**Kick-off: air-powered column lift arm with sack clamp**

A rental firm that equips feed mills and seed stores wants a hand-guided lift arm for sacks. Today two people heave each sack, and the firm's customers lose staff to back injuries. Units go out for a season, are run by a different crew each time, get knocked about, and come back to a depot with ordinary hand tools. We plan 300 a year, as a middle-priced product.

**What it must do**
- Carry 100 kg at 4 m from the column's axis. Sacks weigh 40 to 100 kg and are 300 to 550 mm wide.
- Serve the floor all round the column, from 1.2 m outwards.
- Take sacks off a pallet whose deck is 150 mm above the floor, with at least 1.8 m of vertical travel.
- Let one person guide a full load with no more than 50 N at the handle, and stay where it is left.
- Keep load and grip when the air supply fails. The clamp must not open under a hanging sack.
- Pass a 125 kg proof load before delivery.

**Where it goes**
- Indoors, in grain and flour dust, at 5 to 40 °C.
- On a concrete slab 250 mm thick, on a footprint no more than 600 mm across.
- Under roof steel at 3.7 m.
- On compressed air at 8 bar, brought to the column's foot in a 10 mm hose. There is no electricity at the spot.

**Transport**
- Taken down, no piece longer than 2.5 m, to fit the firm's vans. Less than 300 kg in all.

**How we make it**
We are a steel fabricator. Welding jigs are affordable at this volume, but moulds and dies are not. Air components are bought from catalogues.

The designer's answer:

## What 100 kg at 4 m asks for

The sack alone tips the column with 981 N × 4 m = 3.9 kN m. Clamp, boom and arms add about 3 by estimate, so I design for 7 kN m in any direction. The clamp with its cylinders is estimated at 44 kg, so the boom's tip carries 144 kg, or 1.4 kN.

## Choosing the layout

| Question | Option | At the brief's limits | Result |
|---|---|---|---|
| Reach | Straight jib with trolley | A 4 m piece; vans take 2.5 m | Loses |
| | Two 2 m arms with an elbow | Arm 2.1 m long; folds to 1.04 m from the column | Chosen |
| Travel | Boom alone | 1520 × (sin 34° + sin 30°) = about 1.6 m | Short of 1.8 m |
| | Boom plus a 500 mm vertical cylinder | 2.1 m | Chosen |
| Overturning | Short hub alone | 7 kN m over bearings 78 mm apart: 90 kN each | Loses |
| | Hub plus rollers on the column | Rollers work 0.39 m below the hub | Chosen |
| Elbow | Ball bearings | Hardly any friction; the loaded arm drifts | Loses |
| | Greased bronze bushes | 77 N m of friction | Chosen |

## A column that hardly leans

The column is 220 × 6 pipe. Stress is low, 7 kN m / 210 cm³ = 33 MPa in the full pipe and about 48 MPa across the hand hole; three times that at the hole's edge would still be under S235's 235. Stiffness decides: its lean lowers the tip by about 12 mm. A 160 × 6 pipe would let it sink 31 mm, and a leaning column makes a free arm swing downhill.

The base is a 500 mm disc with four gussets. Even if one M16 anchor on the 430 mm circle held the whole moment, it would see 7 / 0.43 = 16 kN. Bonded anchors 160 deep are good for 32 kN.

A spindle is screwed to a cap sunk in the column's head. The hub turns on it on two tapered roller bearings. Below, two nylon rollers run on a track that is skimmed true to the cap's seat and backed by a ring. Their studs are eccentric by 3 mm: each roller is set to just bear under the empty arm, so spindle and hub carry the arm and the rollers take most of what the sack adds. One roller may see 7 kN with the elbow bent, an estimate: the nylon's contact pressure and creep have to be worked out, then tested.

The 100 × 60 × 6 beam alone would work at about 160 MPa at its root and be springy. A drop post, which also carries the rollers, and a brace make it a truss.

## An elbow that stays put

Load and boom bend the elbow with about 3.1 kN m. Bushes 128 mm apart take 24 kN each, or 24,000 / (40 × 40) = 15 MPa. At a friction coefficient of 0.08 they resist with 2 × 24 kN × 0.08 × 20 mm = 77 N m. The twist of the loaded arm should try to run the elbow off with about 49 N m, so it should stay. Two wedges with polyurethane buffers end the fold at 150° each way.

## Lifting in two stages

| Axis | Needs | Has at 8 bar |
|---|---|---|
| Boom, level | 2.3 kN m | 6.3 kN × 0.454 m = 2.9 kN m |
| Boom, top | 2.0 kN m | 6.3 kN × 0.349 m = 2.2 kN m |
| Vertical cylinder | 1.4 kN | 2.2 kN |
| Each jaw | see below | 2.5 kN × 0.10 m = 250 N m |
| Swing, elbow | a push by hand | unpowered |

The boom's cylinder has a 100 mm bore. An 80 mm bore gives 4.0 kN where the level boom needs 5.1. The vertical cylinder has a 63 mm bore; a 50 mm bore with the same 20 mm rod gives only 1.3 kN.

The boom is 50 × 50 × 4 tube. At the cylinder's lugs it bends with 1.4 kN × 475 mm = 0.67 kN m, about 70 MPa.

The clamp hangs on the vertical cylinder's rod from a ball joint, so it stays plumb at every boom angle. The rod turning in its guide bush is also the clamp's swivel, and a spring pin keeps it from unscrewing.

## Holding a sack

Each jaw is a folded, perforated plate on a shaft in two pillow blocks, closed by its own cylinder. The jaws open to about 650 mm and close to about 200. The hard case is a 550 mm sack that touches only the lower edges. There the jaw leans in by 4°, so with friction of 0.5 the sack's drag is 0.6 of the squeeze, and it helps to close the jaw: 250 / (0.314 − 0.6 × 0.087) = about 0.95 kN of squeeze per jaw. The pair holds 2 × 0.6 × 0.95 = 1.1 kN, or about 115 kg. A friction grip should hold twice its load, so the jaws need 80 mm cylinders on a 0.11 m arm: 4.0 kN × 0.11 m = 440 N m, or about 200 kg. That is only just twice, so before their size is settled, friction has to be measured on real sacks and the room under the hood checked. Narrower sacks make the jaws lean further under the load.

## Air that fails safe

Check valves ahead of both hand valves keep pressure in when the supply drops. The lift valve's closed centre traps the load. A burst valve sits in the working port of each lifting cylinder. Pressure in the lift line above 2.3 bar, about 20 kg in the jaws, blocks the opening line; a pilot-operated check valve keeps the grip shut.

The 10 mm supply hose enters at the foot, passes a lockable shut-off valve and filter regulator at hand height, and leaves the hub through a rotary union, so swing is endless. It is clipped along beam and boom, with slack loops at elbow and tip.

## Materials and processes for 300 a year

| Pieces | Material | Process | What it asks of the shape |
|---|---|---|---|
| Column | S235 pipe | Sawn, drilled, milled | Hand hole for the inner hoses |
| Column head, hub, elbow sleeve | S355 | Turned | Hub and sleeve are bored to size after welding |
| Beam, brace, rails, upright, boom | S355 box tube | Sawn, some milled | Straight cuts, saddles at round pieces |
| Base, roller plate | S355 plate | Plasma-cut | Small holes drilled afterwards |
| Gussets, lugs, horns | S355 plate | Laser-cut | Flat; bearing holes finished by machining |
| Jaws, side plates | S355 sheet | Laser-cut, folded | Few folds |
| Hood, panel | S235 sheet | Laser-cut, folded | Few folds |
| Spindle, elbow pin, pivot pins | 42CrMo4 | Turned | Shoulders and threads on one axis |
| Bushes | Phosphor bronze | Turned | Flanged, pressed in |
| Rollers | PA6 | Turned | Bearing seats at both ends |
| Handle | S235 tube | Bent | Two equal bends |

Cylinders, valves, fittings, bearings, rod ends and seals are bought.

## Putting it up and looking after it

Column, arm, elbow frame, boom and clamp are welded in jigs and painted. On site the column is anchored, the arm lowered on its spindle and the locknut set. The arm weighs over 50 kg and goes on 2 m up, so a hoist has to be chosen for it. The elbow frame drops in from above, with its lower rail fitted from below and a rubber cap pushed over the pin's nut. Boom, lift cylinder and clamp follow on pins with locknuts. The rollers are set last, with the empty arm stretched out. The elbow has a grease nipple.

## Check against the brief

| Target | Verdict |
|---|---|
| 100 kg at 4 m | Reach met with the boom level, but 3.73 m at the bottom and 3.79 m at the top: the buyer is asked whether that will do; the rollers under full load to be tested |
| Sacks 40–100 kg, 300–550 mm | Opening met, 200 to 650 mm; grip too weak at 550 mm, and on real sacks to be tested |
| All round, from 1.2 m | Met: 1.04 m |
| Pallet at 150 mm, 1.8 m travel | Met in travel: jaw edges go down to about 30 mm; 2.1 m. Lifting 100 kg right to the top, with 0.8 bar to spare, is to be tested |
| 50 N at the handle | Missed at worst: the elbow's friction takes 77 / 2 = 39 N, but a push against the arm's twist takes (77 + 49) / 2 = 63 N. A beam stiffer in twist must cut the 49 well below 2 × 50 − 77 = 23 N m, since the friction is a guess; its section has to be worked out, and the push measured |
| Stays where left | To be tested. The swing has no brake: its friction must be compared with the pull of a column out of plumb, and a brake added if it falls short |
| Holds without air, no opening under load | Provided for when the supply fails, but missed when a hose bursts: a burst jaw hose would still release the grip, and a burst lift hose the lock on the jaws. The grip must be locked at its cylinders, and no burst hose may undo that lock under a hanging sack; to be tested |
| 125 kg proof load | To be tested with the boom level and, once the grip is stronger, at 550 mm too, since at that width it may now slip at about 115 kg; at the top it needs 7.2 + 1.2 = 8.4 bar, and more for seal friction and a heavier clamp, so the works must supply 10, the most its parts are rated for |
| Dust, 5–40 °C | Wipers and lip seal fitted; to be tested. Such dust can explode: the buyer is asked for the hazard zone, and sparks, static charge and earthing must be assessed for it |
| Footprint 600 mm, slab 250 mm | Met: 500 mm, anchors 160 mm deep |
| Roof steel at 3.7 m | Met: hoses reach about 3.3 m |
| 8 bar, 10 mm hose, no electricity | Met for hose and electricity: 10 mm push-in inlet, valves worked by hand and air. Whether 8 bar lifts 100 kg to the top is open |
| Pieces up to 2.5 m | Met: column with spindle and union 2.2 m |
| Under 300 kg | Estimated at 215 to 250 kg; to be weighed |
| Middle price | Not costed |
| Depot with ordinary hand tools | Missed at the hub's slotted M65 nut: it sits sunk in the hub, so a socket for slotted nuts must go out with each unit |

Weak spots:
- With 100 kg the boom is slow near the top, where it uses 7.2 of the 8 bar. If seal friction and the heavier clamp use up the rest, the lift cylinder needs a larger bore.
- If a sack tears, the boom jumps up. Oil dampers must hold both lifting cylinders to working speed, yet leave the clamp free to turn on its rod; their size and place have to be worked out.
- The rollers need setting at every installation. How a new crew can tell that they just bear is still to be settled.
- The empty clamp itself can ask for up to 2.4 bar, so the jaws may refuse to open until the lift line is bled.
- The elbow pin's end passes 1.85 m above the floor, at head height for tall people. A bare thread there could gash a head, so the pin ends 3 mm past its nut, under a rubber cap 10 mm thick. The lift cylinder's clevis passes about as low, and is bare. Near the column, brace and roller studs pass lower still, down to 1.65 m. Clevis, brace and studs need padding, which isn't in the model yet.

The changes to clamp, locks, dampers and beam are not in the model that follows. Next:

1. Ask the buyer about the reach, as it sets the boom, and about the hazard zone.
2. Redesign clamp, locks, dampers and beam; release waits for all four.
3. Recheck the boom's 7.2 bar, and the 2.3 bar that blocks the opening line, with the heavier clamp.

design.py (build123d, millimetres) builds the pieces and their assembly, and ends with product, the parts list, where each made piece names the folder of its shop programs. Its other words: bodies: what moves as one, the first standing still; joins: how the copies of a body hold; joints: a tree, each at 0 in the pose drawn; holds_by: the pair that keeps a setting, or hand, or load; stops: copies that meet at the end of a range; loops: pins that close a linkage; couples: gears, screws, belts and cables; cables: drawn only; order: each copy with the way it comes from, and how far; show: about six seconds of the product at work; stands: false if it is held, hung or bolted down; mounted: what a wall, door or bench holds; planet: wheels on a carrier; in_place: wound, tied or threaded where it sits; carries: the load of its use; yearly: how many are made in a year; spec: the ratings, loads, sizes and flows of such a product; turn: leaves its place by turning; drives: what moves each axis; tools: tool points with their payload. Part 1 of 4:

FILE: design.py
"""Pneumatic column lift arm with sack clamp: 100 kg at 4 m, on 8 bar."""
import math
from types import SimpleNamespace as Sizes

from build123d import *


# ---------------------------------------------------------------- pose, degrees
SWING, ELBOW, LIFT = -56.6, -96.4, 3.6
CLAMP_YAW, CLAMP_ROLL = -20.5, -0.7
FRONT_JAW, REAR_JAW = 11, 2

# ---------------------------------------------------------------- stock and fits
SHEET, PLATE, THICK = 4, 8, 12
BEAM = Sizes(w=60, h=100, wall=6, r=8)  # walls of all tubes
BOX = Sizes(w=50, h=50, wall=6, r=8)
UPRIGHT = Sizes(w=60, h=60, wall=6, r=8)
RAIL = Sizes(w=40, h=40, wall=4, r=6)
BOOM_BOX = Sizes(w=50, h=50, wall=4, r=8)
RUN, PRESS, BUSH_CLOSES = 0.05, 0.06, 0.05  # running play, press fit, and what a bush's bore loses when it is pressed in
NYLON_PRESS = 0.35  # 0.7% of a bearing's seat in cast nylon, which swells with warmth and damp
THREAD_PLAY = 0.2  # of a reamed hole that guides a stem as thick as its thread
LIP_SQUEEZE, CASE_SQUEEZE = 0.8, 0.3  # of a lip seal, on the diameter
SLIP, CUP_SEAT = 0.02, 0.035  # bearing seats: g6 for the rings that slide on, N7 for those that are pressed in
LEAD, RELIEF = 0.5, 3.15  # lead-in chamfer, width of a thread's relief
G14 = Sizes(d=13.16, pitch=1.337, long=8, af=17, core=11.8)  # ISO 228 G1/4
G38 = Sizes(d=16.66, pitch=1.337, long=9, af=19, core=15.25)  # ISO 228 G3/8
G12 = Sizes(d=20.96, pitch=1.814, long=10, af=24, core=19)  # ISO 228 G1/2
HOSE, AIRWAY, SOCKET_D, SOCKET_DEEP = 10, 6.5, 17, 14  # 10 x 6.5 hose and its push-in sockets
PILOT, PILOT_WAY, PILOT_SOCKET_D, PILOT_DEEP = 4, 2.5, 9, 10  # 4 x 2.5 pilot hose and its sockets
PITCH = {4: 0.7, 5: 0.8, 6: 1, 8: 1.25, 10: 1.5, 12: 1.75, 16: 2, 24: 3}
HEX = {8: (13, 5.3, 6.8, 8), 10: (16, 6.4, 8.4, 11), 12: (18, 7.5, 10.8, 14.4), 16: (24, 10, 14.8, 19.6), 24: (36, 15, 21.5, 28.7)}  # flats, head, nut, locknut
WASHER = {12: (13, 24, 2.5), 16: (17, 30, 3), 24: (25, 44, 4)}  # bore, outside, thickness
LOCK_WASHER = {8: (8.7, 16.6, 2.5), 10: (10.7, 21, 2.5), 16: (17, 30.7, 3.4), 20: (21.4, 30.7, 3.4)}  # DIN 25201, a pair as one
ROD_NUT = {16: (24, 8), 20: (30, 10)}  # flats, height

# ---------------------------------------------------------------- column
COLUMN_D, COLUMN_WALL, COLUMN_TOP = 220, 6, 2035
COLUMN_R = COLUMN_D / 2
HEAD_HIGH, HEAD_WALL, HEAD_SEAT, HEAD_BEVEL = 375, 8, 207, 3  # the top of the column is a turned length of thicker pipe, its seam dressed flush
HEAD_FOOT = COLUMN_TOP - HEAD_HIGH
TRACK_D, TRACK_HIGH, TRACK_BLEND = 218, 115, 10  # the rollers' track is skimmed true to the cap's seat
BASE_D, BASE_THICK, BASE_HOLE = 500, 15, 196
ANCHOR_R, ANCHOR_HOLE, ANCHOR_ANGLE, ANCHOR_HIGH = 215, 18, -57, 58  # for four M16 anchors
GUSSET_FOOT, GUSSET_HIGH, GUSSET_TOE, GUSSET_THICK, GUSSET_ANGLE = 100, 310, 10, 10, -72
INLET_Z, INLET_ANGLE = 92, GUSSET_ANGLE + 45
BOSS_D, BOSS_LONG, BOSS_PROUD = 32, 14, 3  # carries the inlet's thread
FILTER_Z, FILTER_ANGLE, FILTER_SCREWS = 1250, GUSSET_ANGLE + 180, (-15, 15)  # service unit at hand height on the back of the column
HATCH_Z, HATCH_WIDE, HATCH_HIGH = FILTER_Z - 270, 80, 130  # hand hole for the hoses
COVER_THICK, COVER_ARC, COVER_HIGH, COVER_HOLE, HOSE_HOLE_D = 2, 66, 160, 5.5, 18  # its cover
COVER_SCREWS, HOSE_HOLES = [(angle, z) for angle in (-26, 26) for z in (-60, 60)], (-12, 12)  # degrees from its middle, and height
RING_D, RING_BORE = HEAD_SEAT - 0.4, 150  # the ring inside the head backs the rollers' track
CAP_THICK, CAP_D, CAP_TOP, DRAIN_D, DRAIN_R = 20, HEAD_SEAT - 0.2, -28, 8, 82  # the cap is sunk in the head, on a shoulder
SPINDLE_FOOT, FOOT_HIGH, SPINDLE_NECK, SPINDLE_TOP, NECK_COVE, SEAT_COVE = 80, 8, 80, 133, 5, 1
FLANGE = Sizes(d=136, thick=18, circle=114, count=8, screw=12, hole=13.5, long=35)  # of the spindle

# ---------------------------------------------------------------- swing arm: origin on the column's axis, at the middle of the beam
ARM, BEAM_UP = 2000, 62
HUB_D, HUB_LOW, HUB_HIGH, HUB_WAIST = 115, -56, 64, 93  # its inside
HUB_BEARING = Sizes(bore=70, d=100, wide=20, cup=16, rib=79)  # 32914
HUB_SEATS = (-24, 34)  # backs of the two cups
SEAL_WIDE = 10
HUB_NUT = Sizes(thread=65, d=85, high=16, pitch=2)  # GUK M65x2
SPINDLE_SEAT = (BEAM_UP + HUB_SEATS[0] - HUB_BEARING.wide, BEAM_UP + HUB_SEATS[1] + HUB_BEARING.wide - 1)
SPINDLE_THREAD, SPINDLE_RELIEF, SPINDLE_TAP = SPINDLE_SEAT[1] + RELIEF, 62, 16
WELL_D, WELL_DEEP = 36, 8  # takes the rotary union's hexagon and a socket spanner
HUB_CAP_HIGH, HUB_CAP_TOP, HUB_CAP_ROOF, HUB_CAP_SPIGOT, HUB_CAP_HOLE = 20, 76, 5, 6, 24  # spigot and hole
O_RING = Sizes(bore=96, cord=2, root=96.7, groove=2.65, z=-3.2)  # squeezed 18%
POST_X, POST_FOOT = 255, -415
KNEE_X = 1700
BRACE_START = POST_X + BEAM.h / 2
CHORD_Z = -(BEAM.h + BOX.h) / 2
BRACE_FOOT = POST_FOOT + 28
BRACE_SLOPE = math.degrees(math.atan2(CHORD_Z - BRACE_FOOT, KNEE_X - BRACE_START))
BRACE_LONG = math.hypot(CHORD_Z - BRACE_FOOT, KNEE_X - BRACE_START)
ROLLER_D, ROLLER_WIDE, ROLLER_Y, ROLLER_UP, ROLLER_WAIST = 75, 50, 45, 5, 46
ROLLER_PLATE, POST_VENT = 15, 12  # the plate's thickness, and the hole that vents and drains the post
RING_LOW = BEAM_UP + POST_FOOT + ROLLER_UP + (ROLLER_WIDE - PLATE) / 2  # from the top of the column
ROLLER_X = math.sqrt(((TRACK_D + ROLLER_D) / 2) ** 2 - ROLLER_Y**2)
BALL_BEARING = Sizes(bore=25, d=52, wide=15, inner=33.6)  # 6205-2RS
STUD_FLANGE, STUD_FLANGE_HIGH, STUD_COLLAR, STUD_SEAT = 39, ROLLER_UP - 1, 32, ROLLER_UP + 1
STUD_STEM, STUD_THROW, STUD_THREAD, STUD_WASHER = 20, 3, 12, (13, 30, 6)  # the stem is eccentric: turning the stud sets its roller by +-3
STUD_KEY = Sizes(af=10, deep=10, drill=10.2, drilled=14)  # hexagon socket in the stem's end, to turn and hold it by
ROLLER_GAP = ROLLER_WIDE - 2 - 2 * BALL_BEARING.wide
STUD_TOP = STUD_SEAT + 2 * BALL_BEARING.wide + ROLLER_GAP
STUD_END, STEM_END = round(STUD_TOP + STUD_WASHER[2] + HEX[STUD_THREAD][3] + 3), -round(ROLLER_PLATE + LOCK_WASHER[STUD_STEM][2] + ROD_NUT[STUD_STEM][1] + 2)
STEM_HOLES = [(ROLLER_X, side * (ROLLER_Y - STUD_THROW)) for side in (-1, 1)]
STUD_RUNOUT, STEM_RUNOUT = STUD_TOP + 3, 1 - ROLLER_PLATE  # where their threads end
SLEEVE_D, SLEEVE_LOW, SLEEVE_HIGH, NIPPLE_Z = 75, -105, 63, -20
ELBOW_BUSH = Sizes(pin=40, d=50, long=40, flange=62, flange_thick=3.5, press=0.09, closes=0.1)
THRUST_WASHER, END_FLOAT = (40.1, 50, 2.5), 0.5  # DIN 988
ELBOW_RANGE = 150  # leaves half a metre between clamp and column
STOP_R, STOP_LONG, STOP_HIGH = 190, 80, 15  # two wedges in the gap between beam and top rail
PAD_THICK, PAD_FLOOR, PAD_SCREWS, PAD_TAP, PAD_DRILL = 12, 5, (-25, 25), 9, 13  # the buffers between them, each on two M4
STOP_WEDGE = (180 - ELBOW_RANGE) / 2
STOP_HALF = STOP_R * math.tan(math.radians(STOP_WEDGE)) - PAD_THICK / 2 / math.cos(math.radians(STOP_WEDGE))
BEAM_CLIPS, BOOM_CLIPS, BOOM_TWIN_CLIPS, CLIP_REACH = (480, 1250, 1660), (160, 1430), (340, 625, 1055), 12  # the clips' screws

# ---------------------------------------------------------------- elbow frame: origin on the elbow's axis, at the same height
TOP_RAIL_Z, TOP_RAIL_BACK = 94, -30
PIN_DEEP, PIN_PRESS, PIN_VENT = 44, 0.05, 20  # the rail ends in a solid block, which takes the elbow pin
UPRIGHT_X, UPRIGHT_LOW, UPRIGHT_HIGH = 385, -210, 312
UPRIGHT_BACK = UPRIGHT_X - UPRIGHT.w / 2
STRUT_SLOPE, STRUT_HEAD = 25, 282  # its centre line meets the upright at this height
STRUT_LONG = (UPRIGHT_BACK - TOP_RAIL_BACK) / math.cos(math.radians(STRUT_SLOPE))
STRUT_FOOT = STRUT_HEAD - STRUT_LONG * math.sin(math.radians(STRUT_SLOPE))
PIVOT_X, PIVOT_Z, CHEEK_HIGH, CHEEK_NOSE = 480, 285, 60, 32
LOW_RAIL_Z, LOW_RAIL_FALL, LOW_RAIL_LONG, NOTCH_PLAY = -168, 3, 505, 0.5
RAIL_BOLT, RAIL_BOLT_AT, RAIL_VENT, RAIL_VENT_AT = 16, 378, 6, 445
EYE_D, EYE_HIGH, EYE_LOW, EYE_HOLE = 50, -120, -196, 25
PIN_STEP, PIN_END, PIN_RELIEF, PIN_ROOT = -188, -232, 6, 19.6
PIN_CAP = Sizes(bore=41, d=54, thick=10)  # of rubber, for heads that meet the pin's end; its bore grips the corners of the nut
BOLT_SLEEVE_D, BOLT_SLEEVE_LONG = 22, UPRIGHT.w - 2 * UPRIGHT.wall - 3  # short enough for the narrowest upright
PIVOT_PIN, PIVOT_SLEEVE_D, PIVOT_SLEEVE_LONG = 20, 32, 55
PIVOT_BUSH = Sizes(pin=PIVOT_PIN, d=24, long=20, flange=PIVOT_SLEEVE_D - 1, flange_thick=2, press=PRESS, closes=BUSH_CLOSES)

# ---------------------------------------------------------------- boom: origin on its pivot
BOOM, BOOM_TAIL, BOOM_NOSE = 1520, 28, 24
LUG_X, LUG_DROP, LUG_WIDE, LUG_GAP = 1045, 67, 48, 25.4
TIP_SLOT, TIP_SLOT_LONG, HANGER_PIN, HANGER_TILT = 32, 80, 16, 13
TIP_SLEEVE_D = 20  # slides through one wall, so the nut clamps the ball whatever the tube measures inside
LOCK_PIN, LOCK_PIN_UP = 4, 15  # a spring pin through hanger and piston rod

# ---------------------------------------------------------------- cylinders: origin on the rear face, rod along z, ports on +y
BIG = Sizes(bore=100, wall=3.5, rod=25, side=110, ties=89, cap=34, spigot=12, dead=138, nose_d=55, nose=38, out=51, thread=20, thread_long=40, port=G12, port_x=-12, lobe=18, screw=10)  # ISO 15552
SMALL = Sizes(bore=63, wall=3, rod=20, side=75, ties=56, cap=27, spigot=3, dead=85, nose_d=38, nose=15, out=32, thread=16, thread_long=32, port=G38, port_x=0, lobe=15, screw=8)  # SC63
NEEDLE = Sizes(x=20, d=8, deep=7)  # the cushion screws beside the lift cylinder's ports
LIFT_STROKE, DROP_STROKE, JAW_STROKE = 500, 500, 75
CLEVIS = Sizes(reach=41, gap=60, wide=110, base=14, r=21)  # ISO 15552 MP2
REAR_EYE = Sizes(reach=32, wide=21, lug=15, base=10, r=21)  # swivel eye as ISO 15552 MP6
BIG_END = Sizes(pin=20, ball=35, ball_wide=25, d=50, wide=18, reach=77, shank=28, af=30, deep=33)  # SI20, ISO 12240-4
SMALL_END = Sizes(pin=16, ball=28.5, ball_wide=21, d=42, wide=15, reach=64, shank=22, af=22, deep=28)  # SI16
HORN_BALL = Sizes(pin=16, ball=25, ball_wide=14, d=30, wide=10)  # GE16, ISO 12240-1
FORK = Sizes(side=32, gap=16, reach=64, throat=32, nose=18)  # ISO 8140 M16x1.5

# ---------------------------------------------------------------- clamp: origin on the hanger pin, the handle toward -y
BODY_WIDE, BODY_HALF, BODY_TOP, BODY_KNEE, BODY_LOW, HOOD_SLOPE = 350, 230, -530, -634, -719, 60
SIDE_THICK, SIDE_BEND, LEDGE_WIDE, EDGE_BAR = SHEET, 8, 57, 12
LIP_WIDE, LIP_HALF, LIP_R = 32, 135, 6  # between the bearings the ledge is cut back, to let the cylinders in
HOOD_WIDE = BODY_WIDE - 2 * SIDE_THICK
HOOD_HALF = BODY_HALF - (BODY_TOP - BODY_KNEE) / math.tan(math.radians(HOOD_SLOPE))
HORN_X, SLOT_WIDE, SLOT_LONG, SLOT_R, WINDOW, WINDOW_R = 95, 56, 94, 4, 77, 6
GROMMET_AT, GROMMET_HOLE, GROMMET_BORE = (-10, -85), 40, 32
DROP_FACE = -(SMALL_END.reach + ROD_NUT[SMALL.thread][1] + SMALL.out)
DROP_FOOT = DROP_FACE - SMALL.dead - DROP_STROKE
CRADLE_WIDE, CRADLE_HALF, CRADLE_FLOOR, CRADLE_KNEE, CRADLE_FOOT, CRADLE_LAND = 100, 167, 50, -606, DROP_FOOT + 22, 6
CRADLE_WINDOW, CRADLE_WINDOW_AT = 64, (10, -595)  # lightens the web
ANCHOR_Y, ANCHOR_Z, PIN_HOLE_PLAY = 147, -586, 0.5
FOOT_HOLE, BLOCK_HOLE, VALVE_SCREW_HOLE = 9, 11, 4.5  # for M8, M10 and M4
SPACER_D, SPACER_WALL, EYE_PLAY = 22, 2.5, 0.5
BLOCK = Sizes(bore=20, high=30.2, long=76, wide=38, bolts=52, d=62, ring=22, race=17, recess=41, inner=29, short=12.7, hub=18.3, screw=14.2, tap=13)  # UCPA204
HINGE_Y, HINGE_Z, BLOCK_X = 188, BODY_LOW + SIDE_THICK + BLOCK.high, 138
HANDLE_D, HANDLE_WALL, HANDLE_Y, HANDLE_TOP, HANDLE_LOW, HANDLE_R = 25, 2, -285, -424, -640, 70
HANDLE_X = (BODY_WIDE + HANDLE_D) / 2
CROSSBAR_Z, BOW, BOW_ANGLE, COPE_LAND = -556, 60, 50, 5
STAY_Z, STAY_END, STAY_HIGH, STAY_THICK = -620, -80, 30, 6
STAY_START = HANDLE_Y + math.sqrt(STAY_THICK * (HANDLE_D - STAY_THICK))
PANEL_THICK, PANEL_WIDE, PANEL_Y, PANEL_FOOT = 3, 200, -205, -135
VALVE_Z, VALVE_WIDE, VALVE_DEEP, VALVE_HEAD, VALVE_PORT_DEEP, NECK_D, NECK_HIGH, LEVER_SWING = -456, 35, 26, 14, 16, 18, 12, 15
NECK_HOLE = NECK_D + 0.5
LIFT_VALVE = Sizes(x=60, long=62, screws=((44, 11), (54, -11)), left=(50,), right=(25, 47))  # ports A | P, R
JAW_VALVE = Sizes(x=-78, long=70, screws=((35, 11), (29, -11)), left=(27, 49), right=(16, 38, 60))  # ports A, B | R, P, S
LOAD_VALVE = Sizes(x=-108, y=-70, long=64, high=21, screws=((-26, 11), (26, -11)), ports=((1, 0), (-1, 11), (-1, -11)))  # ports 2 | 1, 3; on the hood behind the panel
LEVER_PIVOT, LEVER_BALL, LEVER_STEM, LEVER_LONG, KNOB_D = 4, 10, 6, 62, 16

# ---------------------------------------------------------------- jaw: origin on its hinge, the gripping face upright, outside toward -y
SHAFT_D, SHAFT_HALF, SHAFT_SETTING = 25, BLOCK_X + BLOCK.hub + 0.7, 2  # the shaft is set along its axis, to bring the horn in line with its cylinder
JAW_THICK, JAW_BEND, RIB_DEEP, RIB_TOE = 5, 10, 18, 8
JAW_WIDE, JAW_TOP_WIDE, JAW_ARM_WIDE, JAW_CORNER = 500, 376, 226, 4
JAW_TAIL, JAW_ARM, JAW_FLAP, JAW_FACE, ARM_SLOPE, FLAP_SLOPE, JAW_MARGIN = 12, 61, 102, 206, 65, 30, 5
HOLE_D, HOLE_PITCH, FLAP_HOLES, FLAP_ROW, FACE_HOLES, FACE_ROWS = 62, 92, 4, 51, 5, (53, 150)
HORN_R, HORN_LEAN, HORN_EYE = 107, 16, 21


def sin(degrees):
    return math.sin(math.radians(degrees))


def cos(degrees):
    return math.cos(math.radians(degrees))


def slant(start, length, angle):
    """The point that lies so far from start, at that angle from the first axis."""
    return (start[0] + length * cos(angle), start[1] + length * sin(angle))


def corner(a, b, opposite):
    """The angle between the sides a and b of a triangle."""
    return math.degrees(math.acos((a * a + b * b - opposite * opposite) / (2 * a * b)))


# Centre lines of the folded sheets: (y, z), and (x, z) for the side plate
ARM_WAY, FLAP_WAY, ARM_NORMAL, FLAP_NORMAL = 270 - ARM_SLOPE, 270 - FLAP_SLOPE, 180 - ARM_SLOPE, 180 - FLAP_SLOPE
JAW_SEAT = slant((0, 0), (SHAFT_D + JAW_THICK) / 2, ARM_NORMAL)
JAW_KNEE = slant(JAW_SEAT, JAW_ARM, ARM_WAY)
JAW_FOLD = slant(JAW_KNEE, JAW_FLAP, FLAP_WAY)
JAW_LINE = [slant(JAW_SEAT, -JAW_TAIL, ARM_WAY), JAW_KNEE, JAW_FOLD, slant(JAW_FOLD, JAW_FACE, 270)]
HORN_PIN = slant((0, 0), HORN_R, 90 - HORN_LEAN)
HOOD_EAVE = (HOOD_HALF - SHEET / 2 * math.tan(math.radians(HOOD_SLOPE / 2)), BODY_TOP - SHEET / 2)
HOOD_LIP = slant((BODY_HALF, BODY_KNEE), SHEET / 2, 270 - HOOD_SLOPE)
HOOD_LINE = [(-HOOD_LIP[0], HOOD_LIP[1]), (-HOOD_EAVE[0], HOOD_EAVE[1]), HOOD_EAVE, HOOD_LIP]
SIDE_X, LEDGE_Z = (BODY_WIDE - SIDE_THICK) / 2, BODY_LOW + SIDE_THICK / 2
SIDE_LINE = [(SIDE_X, BODY_TOP), (SIDE_X, LEDGE_Z), (BODY_WIDE / 2 - LEDGE_WIDE, LEDGE_Z)]
PANEL_X, ROOF_Z, FOOT_Z = PANEL_Y + PANEL_THICK / 2, HANDLE_TOP + (HANDLE_D + PANEL_THICK) / 2, BODY_TOP + PANEL_THICK / 2
PANEL_LINE = [(HANDLE_Y - 2, ROOF_Z), (PANEL_X, ROOF_Z), (PANEL_X, FOOT_Z), (PANEL_FOOT, FOOT_Z)]
LIFT_SCREWS = [(LIFT_VALVE.x + across, VALVE_Z - along) for along, across in LIFT_VALVE.screws]
JAW_SCREWS = [(JAW_VALVE.x + along, VALVE_Z + across) for along, across in JAW_VALVE.screws]
LOAD_SCREWS = [(LOAD_VALVE.x + across, LOAD_VALVE.y - along) for along, across in LOAD_VALVE.screws]
BLOCK_HOLES = [(BLOCK_X, end * HINGE_Y + side * BLOCK.bolts / 2) for end in (-1, 1) for side in (-1, 1)]
BOW_END, BOW_KNEE = [slant((-HANDLE_X, 0), along, -BOW_ANGLE) for along in (COPE_LAND, BOW / sin(BOW_ANGLE))]

# Pins: diameter, from head to washer, from shoulder to washer, thread, its relief, flats of the head.
# The nuts of boom and anchor pins clamp the far plate to the shoulder, and those of heel and rail pins stand on the shoulder itself, so that no fork is pinched;
# those of lug and tip pins clamp the rod end's ball.
PIN_HEAD, PIN_PLAY = 8, 1
BOOM_PIN = Sizes(d=PIVOT_PIN, grip=UPRIGHT.w + 2 * PLATE + PIN_PLAY, neck=PLATE, thread=16, relief=0, af=30)
HEEL_PIN = Sizes(d=PIVOT_PIN, grip=CLEVIS.wide, neck=0, thread=16, relief=RELIEF, af=30)
RAIL_PIN = Sizes(d=RAIL_BOLT, grip=UPRIGHT.w, neck=0, thread=12, relief=2.65, af=22)
LUG_PIN = Sizes(d=BIG_END.pin, grip=LUG_GAP + 2 * THICK, neck=PIN_PLAY, thread=16, relief=RELIEF, af=30)
TIP_PIN = Sizes(d=HANGER_PIN, grip=BOOM_BOX.w + PIN_PLAY, neck=PIN_PLAY, thread=12, relief=2.65, af=22)
ANCHOR_PIN = Sizes(d=HANGER_PIN, grip=(BODY_WIDE - CRADLE_WIDE) / 2 + SHEET + PIN_PLAY, neck=SHEET, thread=12, relief=0, af=22)
TIP_SPACER = (BOOM_BOX.w - SMALL_END.ball_wide) / 2 - BOOM_BOX.wall
TIP_SLEEVE = TIP_SPACER + BOOM_BOX.wall + PIN_PLAY
LONG_SPACER = HOOD_WIDE / 2 - HORN_X - REAR_EYE.wide / 2 - EYE_PLAY
SHORT_SPACER = HORN_X - REAR_EYE.wide / 2 - CRADLE_WIDE / 2 - EYE_PLAY

UP = (Align.CENTER, Align.CENTER, Align.MIN)
DOWN = (Align.CENTER, Align.CENTER, Align.MAX)


# ================================================================ sketches
def box_section(tube, plane):
    with BuildSketch(plane) as section:
        RectangleRounded(tube.w, tube.h, tube.r)
        RectangleRounded(tube.w - 2 * tube.wall, tube.h - 2 * tube.wall, tube.r - tube.wall, mode=Mode.SUBTRACT)
    return section.sketch


def ring(outside, inside, plane=Plane.XY):
    with BuildSketch(plane) as section:
        Circle(outside / 2)
        if inside:
            Circle(inside / 2, mode=Mode.SUBTRACT)
    return section.sketch


def hexagon(flats, z=0):
    with BuildSketch(Plane.XY.offset(z)) as section:
        RegularPolygon(flats / 2, 6, major_radius=False)
    return section.sketch


def outline(points, plane=Plane.XY, radius=0):
    with BuildSketch(plane) as shape:
        with BuildLine():
            Polyline(*points, close=True)
        make_face()
        if radius:
            fillet(shape.vertices(), radius)
    return shape.sketch


def half_section(*points):
    """For a revolve about z: (diameter, z), or (diameter, z, chamfer); a negative chamfer is a radius."""
    with BuildSketch(Plane.XZ) as section:
        with BuildLine():
            Polyline(*[(p[0] / 2, p[1]) for p in points], close=True)
        make_face()
        for d, z, size in (p for p in points if len(p) == 3):
            (chamfer if size > 0 else fillet)(section.vertices().sort_by_distance((d / 2, z, 0))[0], abs(size))
    return section.sketch


def folded(line, thickness, plane, inside=None):
    """The section of a sheet along its centre line; the inside radius is one thickness unless given."""
    with BuildSketch(plane) as section:
        with BuildLine():
            FilletPolyline(*line, radius=(inside or thickness) + thickness / 2)
        trace(line_width=thickness)
    return section.sketch


def leg_plane(start, way):
    """The plane of a folded sheet's leg: x across, y along the leg from its start."""
    return Plane((0, *start), x_dir=(1, 0, 0), z_dir=(0, -sin(way), cos(way)))


# ================================================================ column
def make_base():
    with BuildPart() as base:
        extrude(ring(BASE_D, BASE_HOLE), BASE_THICK)
        with PolarLocations(ANCHOR_R, 4):
            Hole(ANCHOR_HOLE / 2)
    return base.part


def make_gusset():
    with BuildPart() as gusset:
        extrude(outline([(0, 10), (10, 0), (GUSSET_FOOT, 0), (GUSSET_FOOT, GUSSET_TOE), (3, GUSSET_HIGH), (0, GUSSET_HIGH)]), GUSSET_THICK)
    return gusset.part


def radial(angle, z, r=COLUMN_R):
    """A plane on the column's wall, its normal outward and its y up."""
    return Plane((*slant((0, 0), r, angle), z), x_dir=(-sin(angle), cos(angle), 0), z_dir=(cos(angle), sin(angle), 0))


def column_screws():
    return [radial(FILTER_ANGLE, FILTER_Z + z) for z in FILTER_SCREWS] + [radial(FILTER_ANGLE + angle, HATCH_Z + z) for angle, z in COVER_SCREWS]


def make_column():
    with BuildPart() as column:
        extrude(ring(COLUMN_D, COLUMN_D - 2 * COLUMN_WALL, Plane.XY.offset(BASE_THICK)), HEAD_FOOT - BASE_THICK)
        with Locations(radial(INLET_ANGLE, INLET_Z)):
            Hole(BOSS_D / 2, 2 * COLUMN_WALL)
        with BuildSketch(radial(FILTER_ANGLE, HATCH_Z)):
            SlotOverall(HATCH_HIGH, HATCH_WIDE, rotation=90)
        extrude(amount=-COLUMN_R / 2, mode=Mode.SUBTRACT)
        with Locations(*column_screws()):
            Hole(5 / 2, 2 * COLUMN_WALL)
    return column.part


def make_hatch_cover():
    """Rolled to the column, and built about its axis."""
    with BuildPart() as cover:
        revolve(half_section(*[(COLUMN_D + 2 * out, z * COVER_HIGH / 2) for out, z in ((0, -1), (COVER_THICK, -1), (COVER_THICK, 1), (0, 1))]).rotate(Axis.Z, -COVER_ARC / 2),
                revolution_arc=COVER_ARC)
        with Locations(*[radial(angle, z) for angle, z in COVER_SCREWS]):
            Cylinder(COVER_HOLE / 2, 4 * COVER_THICK, mode=Mode.SUBTRACT)
        with Locations(*[radial(angle, 0) for angle in HOSE_HOLES]):
            Cylinder(HOSE_HOLE_D / 2, 4 * COVER_THICK, mode=Mode.SUBTRACT)
    return cover.part


def make_column_head():
    """Bored at each end to a shoulder, for the cap and for the ring; bevelled for the butt weld."""
    bore, cap, backing, track = COLUMN_D - 2 * HEAD_WALL, CAP_TOP - CAP_THICK, RING_LOW + PLATE, TRACK_HIGH - HEAD_HIGH
    with BuildPart() as head:
        revolve(half_section((HEAD_SEAT, -HEAD_HIGH, LEAD), (TRACK_D, -HEAD_HIGH, HEAD_BEVEL), (TRACK_D, track), (COLUMN_D, track + TRACK_BLEND), (COLUMN_D, 0, 1),
                             (HEAD_SEAT, 0, 1), (HEAD_SEAT, cap), (bore, cap), (bore, backing), (HEAD_SEAT, backing)))
    return head.part


def make_inlet_boss():
    with BuildPart() as boss:
        revolve(half_section((G12.d, -BOSS_LONG), (BOSS_D - 0.2, -BOSS_LONG, 1), (BOSS_D - 0.2, 0, LEAD), (G12.d, 0)))
    return boss.part


def make_column_ring():
    with BuildPart() as stiffener:
        extrude(ring(RING_D, RING_BORE), PLATE)
    return stiffener.part


def cap_blank():
    return half_section((SPINDLE_FOOT, -CAP_THICK, 1), (CAP_D, -CAP_THICK, LEAD), (CAP_D, 0, 3), (SPINDLE_FOOT, 0, 1))


def flange_screws():
    return PolarLocations(FLANGE.circle / 2, FLANGE.count)


def make_column_cap():
    """Tapped for the spindle's flange; the small hole drains the recess above it."""
    with BuildPart() as cap:
        revolve(cap_blank())
        with flange_screws():
            Hole(FLANGE.screw / 2)
        with Locations((0, DRAIN_R)):
            Hole(DRAIN_D / 2)
    return cap.part


def spindle_blank():
    seat, foot, low, flange = HUB_BEARING.bore - SLIP, SPINDLE_FOOT - 0.1, CAP_TOP - FOOT_HIGH, CAP_TOP + FLANGE.thick
    (shoulder, step), well = SPINDLE_SEAT, SPINDLE_TOP - WELL_DEEP
    return half_section(
        (G12.core, low, 1), (foot, low, 1), (foot, CAP_TOP), (FLANGE.d, CAP_TOP, LEAD), (FLANGE.d, flange, 1), (SPINDLE_NECK, flange, -NECK_COVE),
        (SPINDLE_NECK, shoulder, 1), (seat, shoulder, -SEAT_COVE), (seat, step, 1), (SPINDLE_RELIEF, step), (SPINDLE_RELIEF, SPINDLE_THREAD),
        (HUB_NUT.thread, SPINDLE_THREAD), (HUB_NUT.thread, SPINDLE_TOP, 1.5),
        (WELL_D, SPINDLE_TOP), (WELL_D, well), (G12.d, well), (G12.d, well - SPINDLE_TAP), (G12.core, well - SPINDLE_TAP))


def make_spindle():
    """Screwed to the cap, never welded. Both cones slide on. Hollow for the supply hose; G1/2 on top for the rotary union, M65x2 for the locknut."""
    with BuildPart() as spindle:
        revolve(spindle_blank())
        with flange_screws():
            Hole(FLANGE.hole / 2)
    return spindle.part


# ================================================================ swing arm
def make_hub():
    """Each cup stands on a shoulder that leaves its cage free."""
    seat, (low, high) = HUB_BEARING.d - CUP_SEAT, HUB_SEATS
    with BuildPart() as hub:
        revolve(half_section((seat, HUB_LOW, 1), (HUB_D, HUB_LOW, 1), (HUB_D, HUB_HIGH, 1), (seat, HUB_HIGH, 1),
                             (seat, high), (HUB_WAIST, high), (HUB_WAIST, low), (seat, low)))
    return hub.part


def make_hub_cap():
    """Held and sealed by an O-ring; a screwdriver under its rim lifts it off the locknut."""
    spigot, room, rim, roof = HUB_BEARING.d - 0.2, HUB_NUT.d + 3, HUB_D - 6, HUB_CAP_HIGH - HUB_CAP_ROOF
    with BuildPart() as cap:
        revolve(half_section((room, -HUB_CAP_SPIGOT), (spigot, -HUB_CAP_SPIGOT, LEAD), (spigot, 0), (rim, 0, 1.5), (rim, 4), (HUB_CAP_TOP, HUB_CAP_HIGH),
                             (HUB_CAP_HOLE, HUB_CAP_HIGH, LEAD), (HUB_CAP_HOLE, roof), (room - 16, roof), (room, 5)))
        extrude(ring(HUB_D, O_RING.root, Plane.XY.offset(O_RING.z)), O_RING.groove / 2, both=True, mode=Mode.SUBTRACT)
    return cap.part


def make_beam():
    with BuildPart() as beam:
        extrude(box_section(BEAM, Plane.YZ), ARM)
        Hole(HUB_D / 2)
        with Locations((ARM, 0)):
            Hole(SLEEVE_D / 2)
        with Locations(*[(x, 0, BEAM.h / 2) for x in BEAM_CLIPS]):
            Hole(4 / 2, 2 * BEAM.wall)
    return beam.part


def make_drop_post():
    with BuildPart() as post:
        extrude(box_section(BEAM, Plane.YZ), -POST_FOOT - BEAM.h / 2)
    return post.part


def make_brace():
    with BuildPart() as brace:
        extrude(box_section(BOX, Plane.YZ.offset(-BOX.h)), BRACE_LONG + 2 * BOX.h)
        split(bisect_by=Plane((0, 0, 0), z_dir=(cos(BRACE_SLOPE), 0, -sin(BRACE_SLOPE))))
        split(bisect_by=Plane((BRACE_LONG, 0, 0), z_dir=(-cos(BRACE_SLOPE / 2), 0, sin(BRACE_SLOPE / 2))))
    return brace.part


def make_chord():
    with BuildPart() as chord:
        extrude(box_section(BOX, Plane.YZ.offset(-BOX.h)), ARM - KNEE_X + BOX.h)
        split(bisect_by=Plane((0, 0, 0), z_dir=(cos(BRACE_SLOPE / 2), 0, sin(BRACE_SLOPE / 2))))
        with Locations((ARM - KNEE_X, 0)):
            Hole(SLEEVE_D / 2)
    return chord.part


def make_roller_plate():
    side = [(COLUMN_R + 6.5, ROLLER_Y + 25), (POST_X - BEAM.h / 2, ROLLER_Y + 25), (POST_X + 10, BEAM.w / 2 + 8), (BRACE_START + 8, BEAM.w / 2 + 8)]
    with BuildPart() as plate:
        extrude(outline([(x, -y) for x, y in side] + side[::-1], radius=10), ROLLER_PLATE)
        with Locations(*STEM_HOLES):
            Hole((STUD_STEM + THREAD_PLAY) / 2)
        with Locations((POST_X, 0)):
            Hole(POST_VENT / 2)
    return plate.part


def stud_axle():
    seat, shoulder = BALL_BEARING.bore - SLIP / 2, STUD_TOP - 1
    return half_section((0, 0), (STUD_FLANGE, 0), (STUD_FLANGE, STUD_FLANGE_HIGH, LEAD), (STUD_COLLAR, STUD_FLANGE_HIGH), (STUD_COLLAR, STUD_SEAT), (seat, STUD_SEAT),
                        (seat, shoulder, 1), (STUD_THREAD, shoulder), (STUD_THREAD, STUD_END, 1.2), (0, STUD_END))


def make_roller_stud():
    """M12 on top, to clamp the bearings; M20x1.5 on the eccentric stem."""
    with BuildPart() as stud:
        revolve(stud_axle())
        with Locations((STUD_THROW, 0)):
            Cylinder(STUD_STEM / 2, -STEM_END, align=DOWN)
        chamfer(stud.edges().sort_by(Axis.Z)[0], 1.2)
        end = Plane((STUD_THROW, 0, STEM_END))
        extrude(ring(STUD_KEY.drill, 0, end), STUD_KEY.drilled, mode=Mode.SUBTRACT)
        extrude(end * hexagon(STUD_KEY.af), STUD_KEY.deep, mode=Mode.SUBTRACT)
    return stud.part


def make_roller():
    """Its waist is shut in between the two bearings, so it can't walk off them."""
    seat, deep = BALL_BEARING.d - NYLON_PRESS, BALL_BEARING.wide + 1
    with BuildPart() as roller:
        revolve(half_section((seat, 0, LEAD), (ROLLER_D, 0, 2), (ROLLER_D, ROLLER_WIDE, 2), (seat, ROLLER_WIDE, LEAD),
                             (seat, ROLLER_WIDE - deep), (ROLLER_WAIST, ROLLER_WIDE - deep), (ROLLER_WAIST, deep), (seat, deep)))
    return roller.part


def bushing(outside, inside, length, edge=LEAD):
    return half_section((inside, 0, edge), (outside, 0, edge), (outside, length, edge), (inside, length, edge))


def make_roller_spacer():
    with BuildPart() as spacer:
        revolve(bushing(STUD_COLLAR, BALL_BEARING.bore + 0.2, ROLLER_GAP))
    return spacer.part


def sleeve_blank():
    return half_section((ELBOW_BUSH.d, SLEEVE_LOW, 1), (SLEEVE_D, SLEEVE_LOW, 1), (SLEEVE_D, SLEEVE_HIGH, 1), (ELBOW_BUSH.d, SLEEVE_HIGH, 1))


def make_elbow_sleeve():
    """One straight bore for both bushes; the nipple fills the room between them with grease."""
    with BuildPart() as sleeve:
        revolve(sleeve_blank())
        with Locations(radial(90, NIPPLE_Z, SLEEVE_D / 2)):
            Hole(6 / 2, SLEEVE_D / 2)
    return sleeve.part


def flanged_bush(b):
    bore, seat = b.pin + b.closes, b.d + b.press
    with BuildPart() as bush:
        revolve(half_section((bore, -b.long, LEAD), (seat, -b.long, LEAD), (seat, 0), (b.flange, 0), (b.flange, b.flange_thick, LEAD), (bore, b.flange_thick, LEAD)))
    return bush.part


def make_elbow_bush():
    return flanged_bush(ELBOW_BUSH)


def wedge_flanks():
    """Normals outward, x along the flank."""
    return [Plane((side * STOP_HALF, 0, 0), x_dir=(side * sin(STOP_WEDGE), 0, cos(STOP_WEDGE)), z_dir=(side * cos(STOP_WEDGE), 0, -sin(STOP_WEDGE))) for side in (-1, 1)]


def make_stop_wedge():
    """It widens along z, which points away from the elbow's axis."""
    flare = STOP_LONG / 2 * math.tan(math.radians(STOP_WEDGE))
    side = [(STOP_HALF - flare, -STOP_LONG / 2), (STOP_HALF + flare, STOP_LONG / 2)]
    with BuildPart() as wedge:
        extrude(outline(side + [(-x, z) for x, z in side[::-1]], Plane.XZ), STOP_HIGH / 2, both=True)
        with Locations(*wedge_flanks()):
            with Locations(*[(x, 0) for x in PAD_SCREWS]):
                CounterBoreHole((4 - PITCH[4]) / 2, 4 / 2, PAD_TAP, PAD_DRILL)
    return wedge.part


# ================================================================ elbow frame
TOP_RAIL_LOW, TOP_RAIL_HIGH = TOP_RAIL_Z - BOX.h / 2, TOP_RAIL_Z + BOX.h / 2
HEEL_X, HEEL_Z = slant((0, LOW_RAIL_Z), LOW_RAIL_LONG, -LOW_RAIL_FALL)
RAIL_BOLT_X, RAIL_BOLT_Z = slant((0, LOW_RAIL_Z), RAIL_BOLT_AT, -LOW_RAIL_FALL)
NOTCH_TOP = round(LOW_RAIL_Z - UPRIGHT_BACK * sin(LOW_RAIL_FALL) + RAIL.h / 2 + 2 * NOTCH_PLAY)


def make_elbow_pin():
    """Pressed into the block, never welded, and of one diameter wherever it is bent; M24 at the foot."""
    head, journal, top = ELBOW_BUSH.pin + PIN_PRESS, ELBOW_BUSH.pin - RUN, TOP_RAIL_LOW + PIN_DEEP
    with BuildPart() as pin:
        revolve(half_section((0, PIN_END), (24, PIN_END, 2), (24, PIN_STEP - PIN_RELIEF), (PIN_ROOT, PIN_STEP - PIN_RELIEF), (PIN_ROOT, PIN_STEP),
                             (journal, PIN_STEP, 1), (journal, TOP_RAIL_LOW - 2), (head, TOP_RAIL_LOW), (head, top, 1), (0, top)))
    return pin.part


def make_elbow_spacer():
    with BuildPart() as spacer:
        revolve(bushing(EYE_D, ELBOW_BUSH.pin + 0.1, SLEEVE_LOW - ELBOW_BUSH.flange_thick - END_FLOAT - EYE_HIGH, 1))
    return spacer.part


def make_pin_block():
    """The rear end of the top rail; origin on its underside."""
    with BuildPart() as block:
        Box(-2 * TOP_RAIL_BACK, BOX.w, BOX.h, align=UP)
        with Locations(Plane.XY.reverse()):
            CounterBoreHole(PIN_VENT / 2, ELBOW_BUSH.pin / 2, PIN_DEEP)
    return block.part


def make_top_rail():
    with BuildPart() as rail:
        extrude(box_section(BOX, Plane.YZ.offset(-TOP_RAIL_BACK)), UPRIGHT_BACK + TOP_RAIL_BACK)
    return rail.part


def make_upright():
    """Forked at its foot for the lower rail."""
    with BuildPart() as upright:
        extrude(box_section(UPRIGHT, Plane.XY.offset(UPRIGHT_LOW)), UPRIGHT_HIGH - UPRIGHT_LOW)
        with BuildSketch(Plane.YZ):
            with Locations((0, NOTCH_TOP)):
                RectangleRounded(RAIL.w + 2 * NOTCH_PLAY, 2 * RAIL.h, RAIL.r + NOTCH_PLAY, align=(Align.CENTER, Align.MAX))
        extrude(amount=UPRIGHT.w, both=True, mode=Mode.SUBTRACT)
        with Locations(Plane.XZ):
            with Locations((RAIL_BOLT_X - UPRIGHT_X, RAIL_BOLT_Z)):
                Hole(RAIL_BOLT / 2)
    return upright.part


def make_strut():
    """Both ends are plumb, and its foot is cut level to stand on the top rail."""
    plumb, level = (cos(STRUT_SLOPE), 0, -sin(STRUT_SLOPE)), Vector(sin(STRUT_SLOPE), 0, cos(STRUT_SLOPE))
    with BuildPart() as strut:
        extrude(box_section(BOX, Plane.YZ.offset(-BOX.h)), STRUT_LONG + 2 * BOX.h)
        split(bisect_by=Plane((0, 0, 0), z_dir=plumb))
        split(bisect_by=Plane((STRUT_LONG, 0, 0), z_dir=plumb), keep=Keep.BOTTOM)
        split(bisect_by=Plane(level * (TOP_RAIL_HIGH - STRUT_FOOT), z_dir=level))
    return strut.part


RAIL_CAP_HIGH = round(STRUT_FOOT + BOX.h / 2 / cos(STRUT_SLOPE) - TOP_RAIL_LOW)


def make_rail_cap():
    with BuildPart() as cap:
        with BuildSketch():
            RectangleRounded(BOX.w - 4, RAIL_CAP_HIGH - 4, BOX.r - 2)
        extrude(amount=SHEET)
    return cap.part


def make_upright_cap():
    with BuildPart() as cap:
        with BuildSketch():
            RectangleRounded(UPRIGHT.w - 4, UPRIGHT.h - 4, UPRIGHT.r - 2)
        extrude(amount=SHEET)
    return cap.part


def cheek_plate(hole):
    with BuildPart() as cheek:
        with BuildSketch() as shape:
            with Locations((CHEEK_NOSE, 0)):
                Rectangle(PIVOT_X + CHEEK_NOSE - UPRIGHT_BACK, CHEEK_HIGH, align=(Align.MAX, Align.CENTER))
            fillet(shape.vertices().group_by(Axis.X)[-1], 20)
            fillet(shape.vertices().group_by(Axis.X)[0], 3)
        extrude(amount=PLATE)
        Hole(hole / 2)
    return cheek.part


def make_cheek():
    return cheek_plate(BOOM_PIN.d)


def make_nut_cheek():
    return cheek_plate(BOOM_PIN.thread + THREAD_PLAY)


def make_low_rail():
    with BuildPart() as rail:
        extrude(box_section(RAIL, Plane.YZ), LOW_RAIL_LONG - 4)
        with Locations(Rot(0, -LOW_RAIL_FALL, 0)):
            Hole(EYE_D / 2)
        with Locations(Plane.XZ):
            with Locations((RAIL_BOLT_AT, 0)):
                Hole(BOLT_SLEEVE_D / 2)
            with Locations((RAIL_VENT_AT, 0)):
                Hole(RAIL_VENT / 2)
            with Locations((LOW_RAIL_LONG, 0)):
                Hole(PIVOT_SLEEVE_D / 2)
    return rail.part


def make_rail_eye():
    """The nut clamps its floor to the pin's step."""
    high, step = EYE_HIGH - EYE_LOW, PIN_STEP - EYE_LOW
    with BuildPart() as eye:
        revolve(half_section((EYE_HOLE, 0, LEAD), (EYE_D, 0, 1), (EYE_D, high, 1), (ELBOW_BUSH.pin, high, 1), (ELBOW_BUSH.pin, step), (EYE_HOLE, step)))
    return eye.part


def make_bolt_sleeve():
    with BuildPart() as sleeve:
        revolve(bushing(BOLT_SLEEVE_D - 0.2, RAIL_BOLT, BOLT_SLEEVE_LONG))
    return sleeve.part


def make_pivot_sleeve():
    with BuildPart() as sleeve:
        revolve(bushing(PIVOT_SLEEVE_D - 0.1, PIVOT_BUSH.d, PIVOT_SLEEVE_LONG))
    return sleeve.part


def make_pivot_bush():
    """The room between a pair of them is packed with grease."""
    return flanged_bush(PIVOT_BUSH)


def pin_thread(pin):
    """Where the shank ends, and where the thread begins and ends."""
    shoulder = pin.neck - pin.grip
    return shoulder, shoulder - pin.relief if pin.relief else -pin.grip, -round(pin.grip + WASHER[pin.thread][2] + HEX[pin.thread][3] + 3)


def pivot_pin(pin):
    shoulder, start, end = pin_thread(pin)
    with BuildPart() as part:
        extrude(hexagon(pin.af), PIN_HEAD)
        revolve(half_section((pin.af - 2, PIN_HEAD), (pin.af + 6, PIN_HEAD), (pin.af + 6, PIN_HEAD - 4)), mode=Mode.SUBTRACT)
        revolve(half_section((0, end), (pin.thread, end, 1.5), (pin.thread, shoulder), (pin.d - RUN, shoulder, LEAD), (pin.d - RUN, 0), (0, 0)))
        if pin.relief:
            extrude(ring(pin.d, pin.thread - 1.5 * PITCH[pin.thread], Plane.XY.offset(start)), pin.relief, mode=Mode.SUBTRACT)
    return part.part


def make_boom_pin():
    return pivot_pin(BOOM_PIN)


def make_heel_pin():
    return pivot_pin(HEEL_PIN)


def make_rail_pin():
    return pivot_pin(RAIL_PIN)


def make_lug_pin():
    return pivot_pin(LUG_PIN)


def make_tip_pin():
    return pivot_pin(TIP_PIN)


def make_anchor_pin():
    return pivot_pin(ANCHOR_PIN)


# ================================================================ boom
def make_boom():
    with BuildPart() as boom:
        extrude(box_section(BOOM_BOX, Plane.YZ.offset(-BOOM_TAIL)), BOOM_TAIL + BOOM + BOOM_NOSE)
        with Locations(Plane.XZ):
            Hole(PIVOT_SLEEVE_D / 2)
        with Locations(Plane((BOOM, BOOM_BOX.w / 2, 0), z_dir=(0, 1, 0))):
            CounterBoreHole(HANGER_PIN / 2, TIP_SLEEVE_D / 2, BOOM_BOX.w / 2)
        with BuildSketch():
            with Locations((BOOM + BOOM_NOSE, 0)):
                SlotOverall(2 * TIP_SLOT_LONG, TIP_SLOT)
        extrude(amount=BOOM_BOX.h, both=True, mode=Mode.SUBTRACT)
        with Locations(*[(x, 0, BOOM_BOX.h / 2) for x in BOOM_CLIPS + BOOM_TWIN_CLIPS]):
            Hole(4 / 2, 2 * BOOM_BOX.wall)
    return boom.part


def make_rod_lug():
    with BuildPart() as lug:
        with BuildSketch():
            Circle(LUG_WIDE / 2)
            Rectangle(LUG_WIDE, LUG_DROP - BOOM_BOX.h / 2, align=(Align.CENTER, Align.MIN))
        extrude(amount=THICK)
        Hole(BIG_END.pin / 2)
    return lug.part


def make_tip_spacer():
    with BuildPart() as spacer:
        revolve(bushing(TIP_SLEEVE_D, HANGER_PIN + 0.2, TIP_SPACER, 0.3))
    return spacer.part


def make_tip_sleeve():
    with BuildPart() as sleeve:
        revolve(bushing(TIP_SLEEVE_D - RUN, HANGER_PIN, TIP_SLEEVE, 0.3))
    return sleeve.part


# ================================================================ clamp
def make_side_plate():
    """The right one; turned end for end it is the left one. Its ledge carries two jaw bearings."""
    with BuildPart() as plate:
        extrude(folded(SIDE_LINE, SIDE_THICK, Plane.XZ, SIDE_BEND), BODY_HALF, both=True)
        for end in (-1, 1):
            extrude(outline([(end * HOOD_HALF, BODY_TOP), (end * BODY_HALF, BODY_TOP), (end * BODY_HALF, BODY_KNEE)], Plane.YZ), BODY_WIDE, both=True, mode=Mode.SUBTRACT)
        with BuildSketch(Plane.XY.offset(BODY_LOW)):
            RectangleRounded(BODY_WIDE - 2 * LIP_WIDE, 2 * LIP_HALF, LIP_R)
        extrude(amount=SIDE_THICK, mode=Mode.SUBTRACT)
        with Locations(Plane.YZ):
            with Locations((-ANCHOR_Y, ANCHOR_Z)):
                Hole((ANCHOR_PIN.d + PIN_HOLE_PLAY) / 2, BODY_WIDE)
        with Locations(*[(x, y, BODY_LOW + SIDE_THICK) for x, y in BLOCK_HOLES]):
            Hole(BLOCK_HOLE / 2, SIDE_THICK)
    return plate.part


def make_edge_bar():
    with BuildPart() as bar:
        Box(EDGE_BAR, EDGE_BAR, BODY_KNEE - BODY_LOW - SIDE_THICK - SIDE_BEND - 2, align=UP)
    return bar.part


def make_hood():
    with BuildPart() as hood:
        extrude(folded(HOOD_LINE, SHEET, Plane.YZ), HOOD_WIDE / 2, both=True)
        with BuildSketch(Plane.XY.offset(BODY_TOP)):
            RectangleRounded(WINDOW, WINDOW, WINDOW_R)
            with Locations(GROMMET_AT):
                Circle(GROMMET_HOLE / 2)
        extrude(amount=-SHEET, mode=Mode.SUBTRACT)
        with Locations(*[(x, y, BODY_TOP) for x, y in LOAD_SCREWS]):
            Hole(4 / 2, SHEET)
        with BuildSketch(leg_plane(HOOD_LINE[0], HOOD_SLOPE)):
            with Locations((-HORN_X, 0)):
                RectangleRounded(SLOT_WIDE, 2 * SLOT_LONG, SLOT_R)
        slot = extrude(amount=SHEET, both=True, mode=Mode.PRIVATE)
        with PolarLocations(0, 2):
            add(slot, mode=Mode.SUBTRACT)
    return hood.part

def make_cradle_web():
    """Carries the hood on the cradle's floor, and the inner end of an anchor pin"""
    top, low = BODY_TOP - SHEET, DROP_FOOT - PLATE - CRADLE_LAND
    with BuildPart() as web:
        extrude(outline([(-CRADLE_FLOOR, top), (-CRADLE_FLOOR, low), (CRADLE_FLOOR, low), (CRADLE_FLOOR, CRADLE_FOOT), (CRADLE_HALF, CRADLE_KNEE), (CRADLE_HALF, top)]), SHEET)
        with Locations((ANCHOR_Y, ANCHOR_Z)):
            Hole((ANCHOR_PIN.thread + PIN_HOLE_PLAY) / 2)
        with Locations(CRADLE_WINDOW_AT):
            Hole(CRADLE_WINDOW / 2)
    return web.part


def make_cradle_floor():
    """Bolted under the foot of the drop cylinder"""
    with BuildPart() as plate:
        Box(CRADLE_WIDE - 2 * SHEET, 2 * (CRADLE_FLOOR - CRADLE_LAND), PLATE, align=UP)
        with tie_points(SMALL):
            Hole(FOOT_HOLE / 2)
    return plate.part


def make_panel():
    with BuildPart() as panel:
        extrude(folded(PANEL_LINE, PANEL_THICK, Plane.YZ), PANEL_WIDE / 2, both=True)
        with Locations(Plane.XZ.offset(-PANEL_X)):
            with Locations((LIFT_VALVE.x, VALVE_Z), (JAW_VALVE.x, VALVE_Z)):
                Hole(NECK_HOLE / 2, PANEL_THICK)
            with Locations(*LIFT_SCREWS, *JAW_SCREWS):
                Hole(VALVE_SCREW_HOLE / 2, PANEL_THICK)
    return panel.part


def make_handle():
    with BuildPart() as handle:
        with BuildLine(Plane.XZ) as path:
            FilletPolyline((-HANDLE_X, HANDLE_LOW), (-HANDLE_X, HANDLE_TOP), (HANDLE_X, HANDLE_TOP), (HANDLE_X, HANDLE_LOW), radius=HANDLE_R)
        sweep(ring(HANDLE_D, HANDLE_D - 2 * HANDLE_WALL, Plane((-HANDLE_X, 0, HANDLE_LOW))), path.line)
    return handle.part


def make_crossbar():
    """The grip: bowed toward the operator, clear of the horn."""
    with BuildPart() as bar:
        with BuildLine() as path:
            FilletPolyline(BOW_END, BOW_KNEE, *[(-x, y) for x, y in (BOW_KNEE, BOW_END)], radius=HANDLE_R)
        sweep(ring(HANDLE_D, HANDLE_D - 2 * HANDLE_WALL, Plane(BOW_END, x_dir=(0, 0, 1), z_dir=(cos(BOW_ANGLE), -sin(BOW_ANGLE), 0))), path.line)
        with Locations((-HANDLE_X, 0), (HANDLE_X, 0)):
            Hole(HANDLE_D / 2)
    return bar.part


def make_handle_stay():
    with BuildPart() as stay:
        Box(STAY_END - STAY_START, STAY_THICK, STAY_HIGH, align=(Align.MIN, Align.CENTER, Align.CENTER))
    return stay.part


def make_tube_plug():
    """Welded into the open ends of the handle; the hole vents the tube"""
    with BuildPart() as plug:
        extrude(ring(HANDLE_D - 2 * HANDLE_WALL - 0.2, SHEET), SHEET)
    return plug.part


def make_long_spacer():
    with BuildPart() as spacer:
        extrude(ring(SPACER_D, SPACER_D - 2 * SPACER_WALL), LONG_SPACER)
    return spacer.part


def make_short_spacer():
    with BuildPart() as spacer:
        extrude(ring(SPACER_D, SPACER_D - 2 * SPACER_WALL), SHORT_SPACER)
    return spacer.part


JAW_EDGE = [(JAW_ARM_WIDE / 2, JAW_MARGIN), (JAW_TOP_WIDE / 2, JAW_MARGIN), (JAW_WIDE / 2, JAW_FLAP - JAW_MARGIN)]  # across, and along the flap


def make_jaw():
    with BuildPart() as jaw:
        extrude(folded(JAW_LINE, JAW_THICK, Plane.YZ, JAW_BEND), JAW_WIDE / 2, both=True)
        flap = leg_plane(JAW_KNEE, FLAP_WAY)
        for side in (-1, 1):
            waste = JAW_EDGE + [(JAW_WIDE / 2, -JAW_FLAP), (JAW_ARM_WIDE / 2, -JAW_FLAP)]
            extrude(outline([(side * x, s) for x, s in waste], flap), JAW_ARM, both=True, mode=Mode.SUBTRACT)
        with Locations(flap):
            with Locations((0, FLAP_ROW)):
                with GridLocations(HOLE_PITCH, 0, FLAP_HOLES, 1):
                    Hole(HOLE_D / 2, JAW_THICK)
        with Locations(leg_plane(JAW_FOLD, 270)):
            with Locations(*[(0, row) for row in FACE_ROWS]):
                with GridLocations(HOLE_PITCH, 0, FACE_HOLES, 1):
                    Hole(HOLE_D / 2, JAW_THICK)
        fillet(jaw.edges().filter_by(Axis.Y).group_by(Axis.Z)[0], JAW_CORNER)
    return jaw.part


def make_jaw_shaft():
    journal, shoulder = BLOCK.bore - SLIP, BLOCK_X - BLOCK.short - SHAFT_SETTING
    with BuildPart() as shaft:
        revolve(half_section((0, -SHAFT_HALF), (journal, -SHAFT_HALF, 1), (journal, -shoulder), (SHAFT_D, -shoulder, 1),
                             (SHAFT_D, shoulder, 1), (journal, shoulder), (journal, SHAFT_HALF, 1), (0, SHAFT_HALF)))
    return shaft.part


def make_jaw_rib():
    """Inside the jaw, from the shaft round the first fold and down between two holes of the flap"""
    arm = slant(JAW_SEAT, -JAW_THICK / 2, ARM_NORMAL)
    knee = slant(arm, JAW_ARM - JAW_THICK / 2 * math.tan(math.radians((ARM_SLOPE - FLAP_SLOPE) / 2)), ARM_WAY)
    row, toe = slant(knee, FLAP_ROW, FLAP_WAY), slant(knee, JAW_FLAP - 2 * JAW_MARGIN, FLAP_WAY)
    with BuildPart() as rib:
        with BuildSketch() as shape:
            add(outline([(0, 0), slant(arm, 14, ARM_WAY), knee, toe, slant(toe, -RIB_TOE, FLAP_NORMAL), slant(row, -RIB_DEEP, FLAP_NORMAL), (0, -SHAFT_D / 2 - 6)]))
            fillet(shape.vertices().sort_by_distance((*slant(row, -RIB_DEEP, FLAP_NORMAL), 0))[0], 40)
            fillet(shape.vertices().sort_by_distance((*knee, 0))[0], JAW_BEND + 2)
            Circle(SHAFT_D / 2, mode=Mode.SUBTRACT)
        extrude(amount=PLATE)
    return rib.part


def make_horn():
    face = slant(JAW_SEAT, JAW_THICK / 2, ARM_NORMAL)
    heel, toe, crown = slant(face, -JAW_TAIL, ARM_WAY), slant(face, JAW_ARM - JAW_MARGIN, ARM_WAY), slant(HORN_PIN, HORN_EYE, 95)
    chin = slant(HORN_PIN, HORN_EYE, -25)
    with BuildPart() as horn:
        with BuildSketch():
            with BuildLine():
                Polyline(chin, heel, toe)
                TangentArc(crown, toe, tangent=(cos(185), sin(185)))
                ThreePointArc(crown, slant(HORN_PIN, HORN_EYE, 35), chin)
            make_face()
        extrude(amount=THICK)
        with Locations(HORN_PIN):
            Hole((HORN_BALL.d - CUP_SEAT) / 2)
    return horn.part


# ================================================================ bought
def tie_points(c):
    return GridLocations(c.ties, c.ties, 2, 2)


def piston_long(c):
    return c.dead - 2 * (c.cap + c.spigot)


def make_barrel(c, stroke):
    with BuildPart() as barrel:
        with BuildSketch(Plane.XY.offset(c.cap)):
            Circle(c.bore / 2 + c.wall)
            for angle in (45, 135):
                SlotCenterToCenter(c.ties * math.sqrt(2), c.lobe, rotation=angle)
            Circle(c.bore / 2, mode=Mode.SUBTRACT)
            with tie_points(c):
                Circle(c.screw / 2, mode=Mode.SUBTRACT)
        extrude(amount=c.dead + stroke - 2 * c.cap)
    return barrel.part


def cap_section(c, z=0):
    with BuildSketch(Plane.XY.offset(z)) as section:
        RectangleRounded(c.side, c.side, 7)
    return section.sketch


def side_plane(c, x, z):
    return Plane((x, c.side / 2, z), x_dir=(0, 0, 1), z_dir=(0, 1, 0))


def port_plane(c, z):
    return side_plane(c, c.port_x, z)
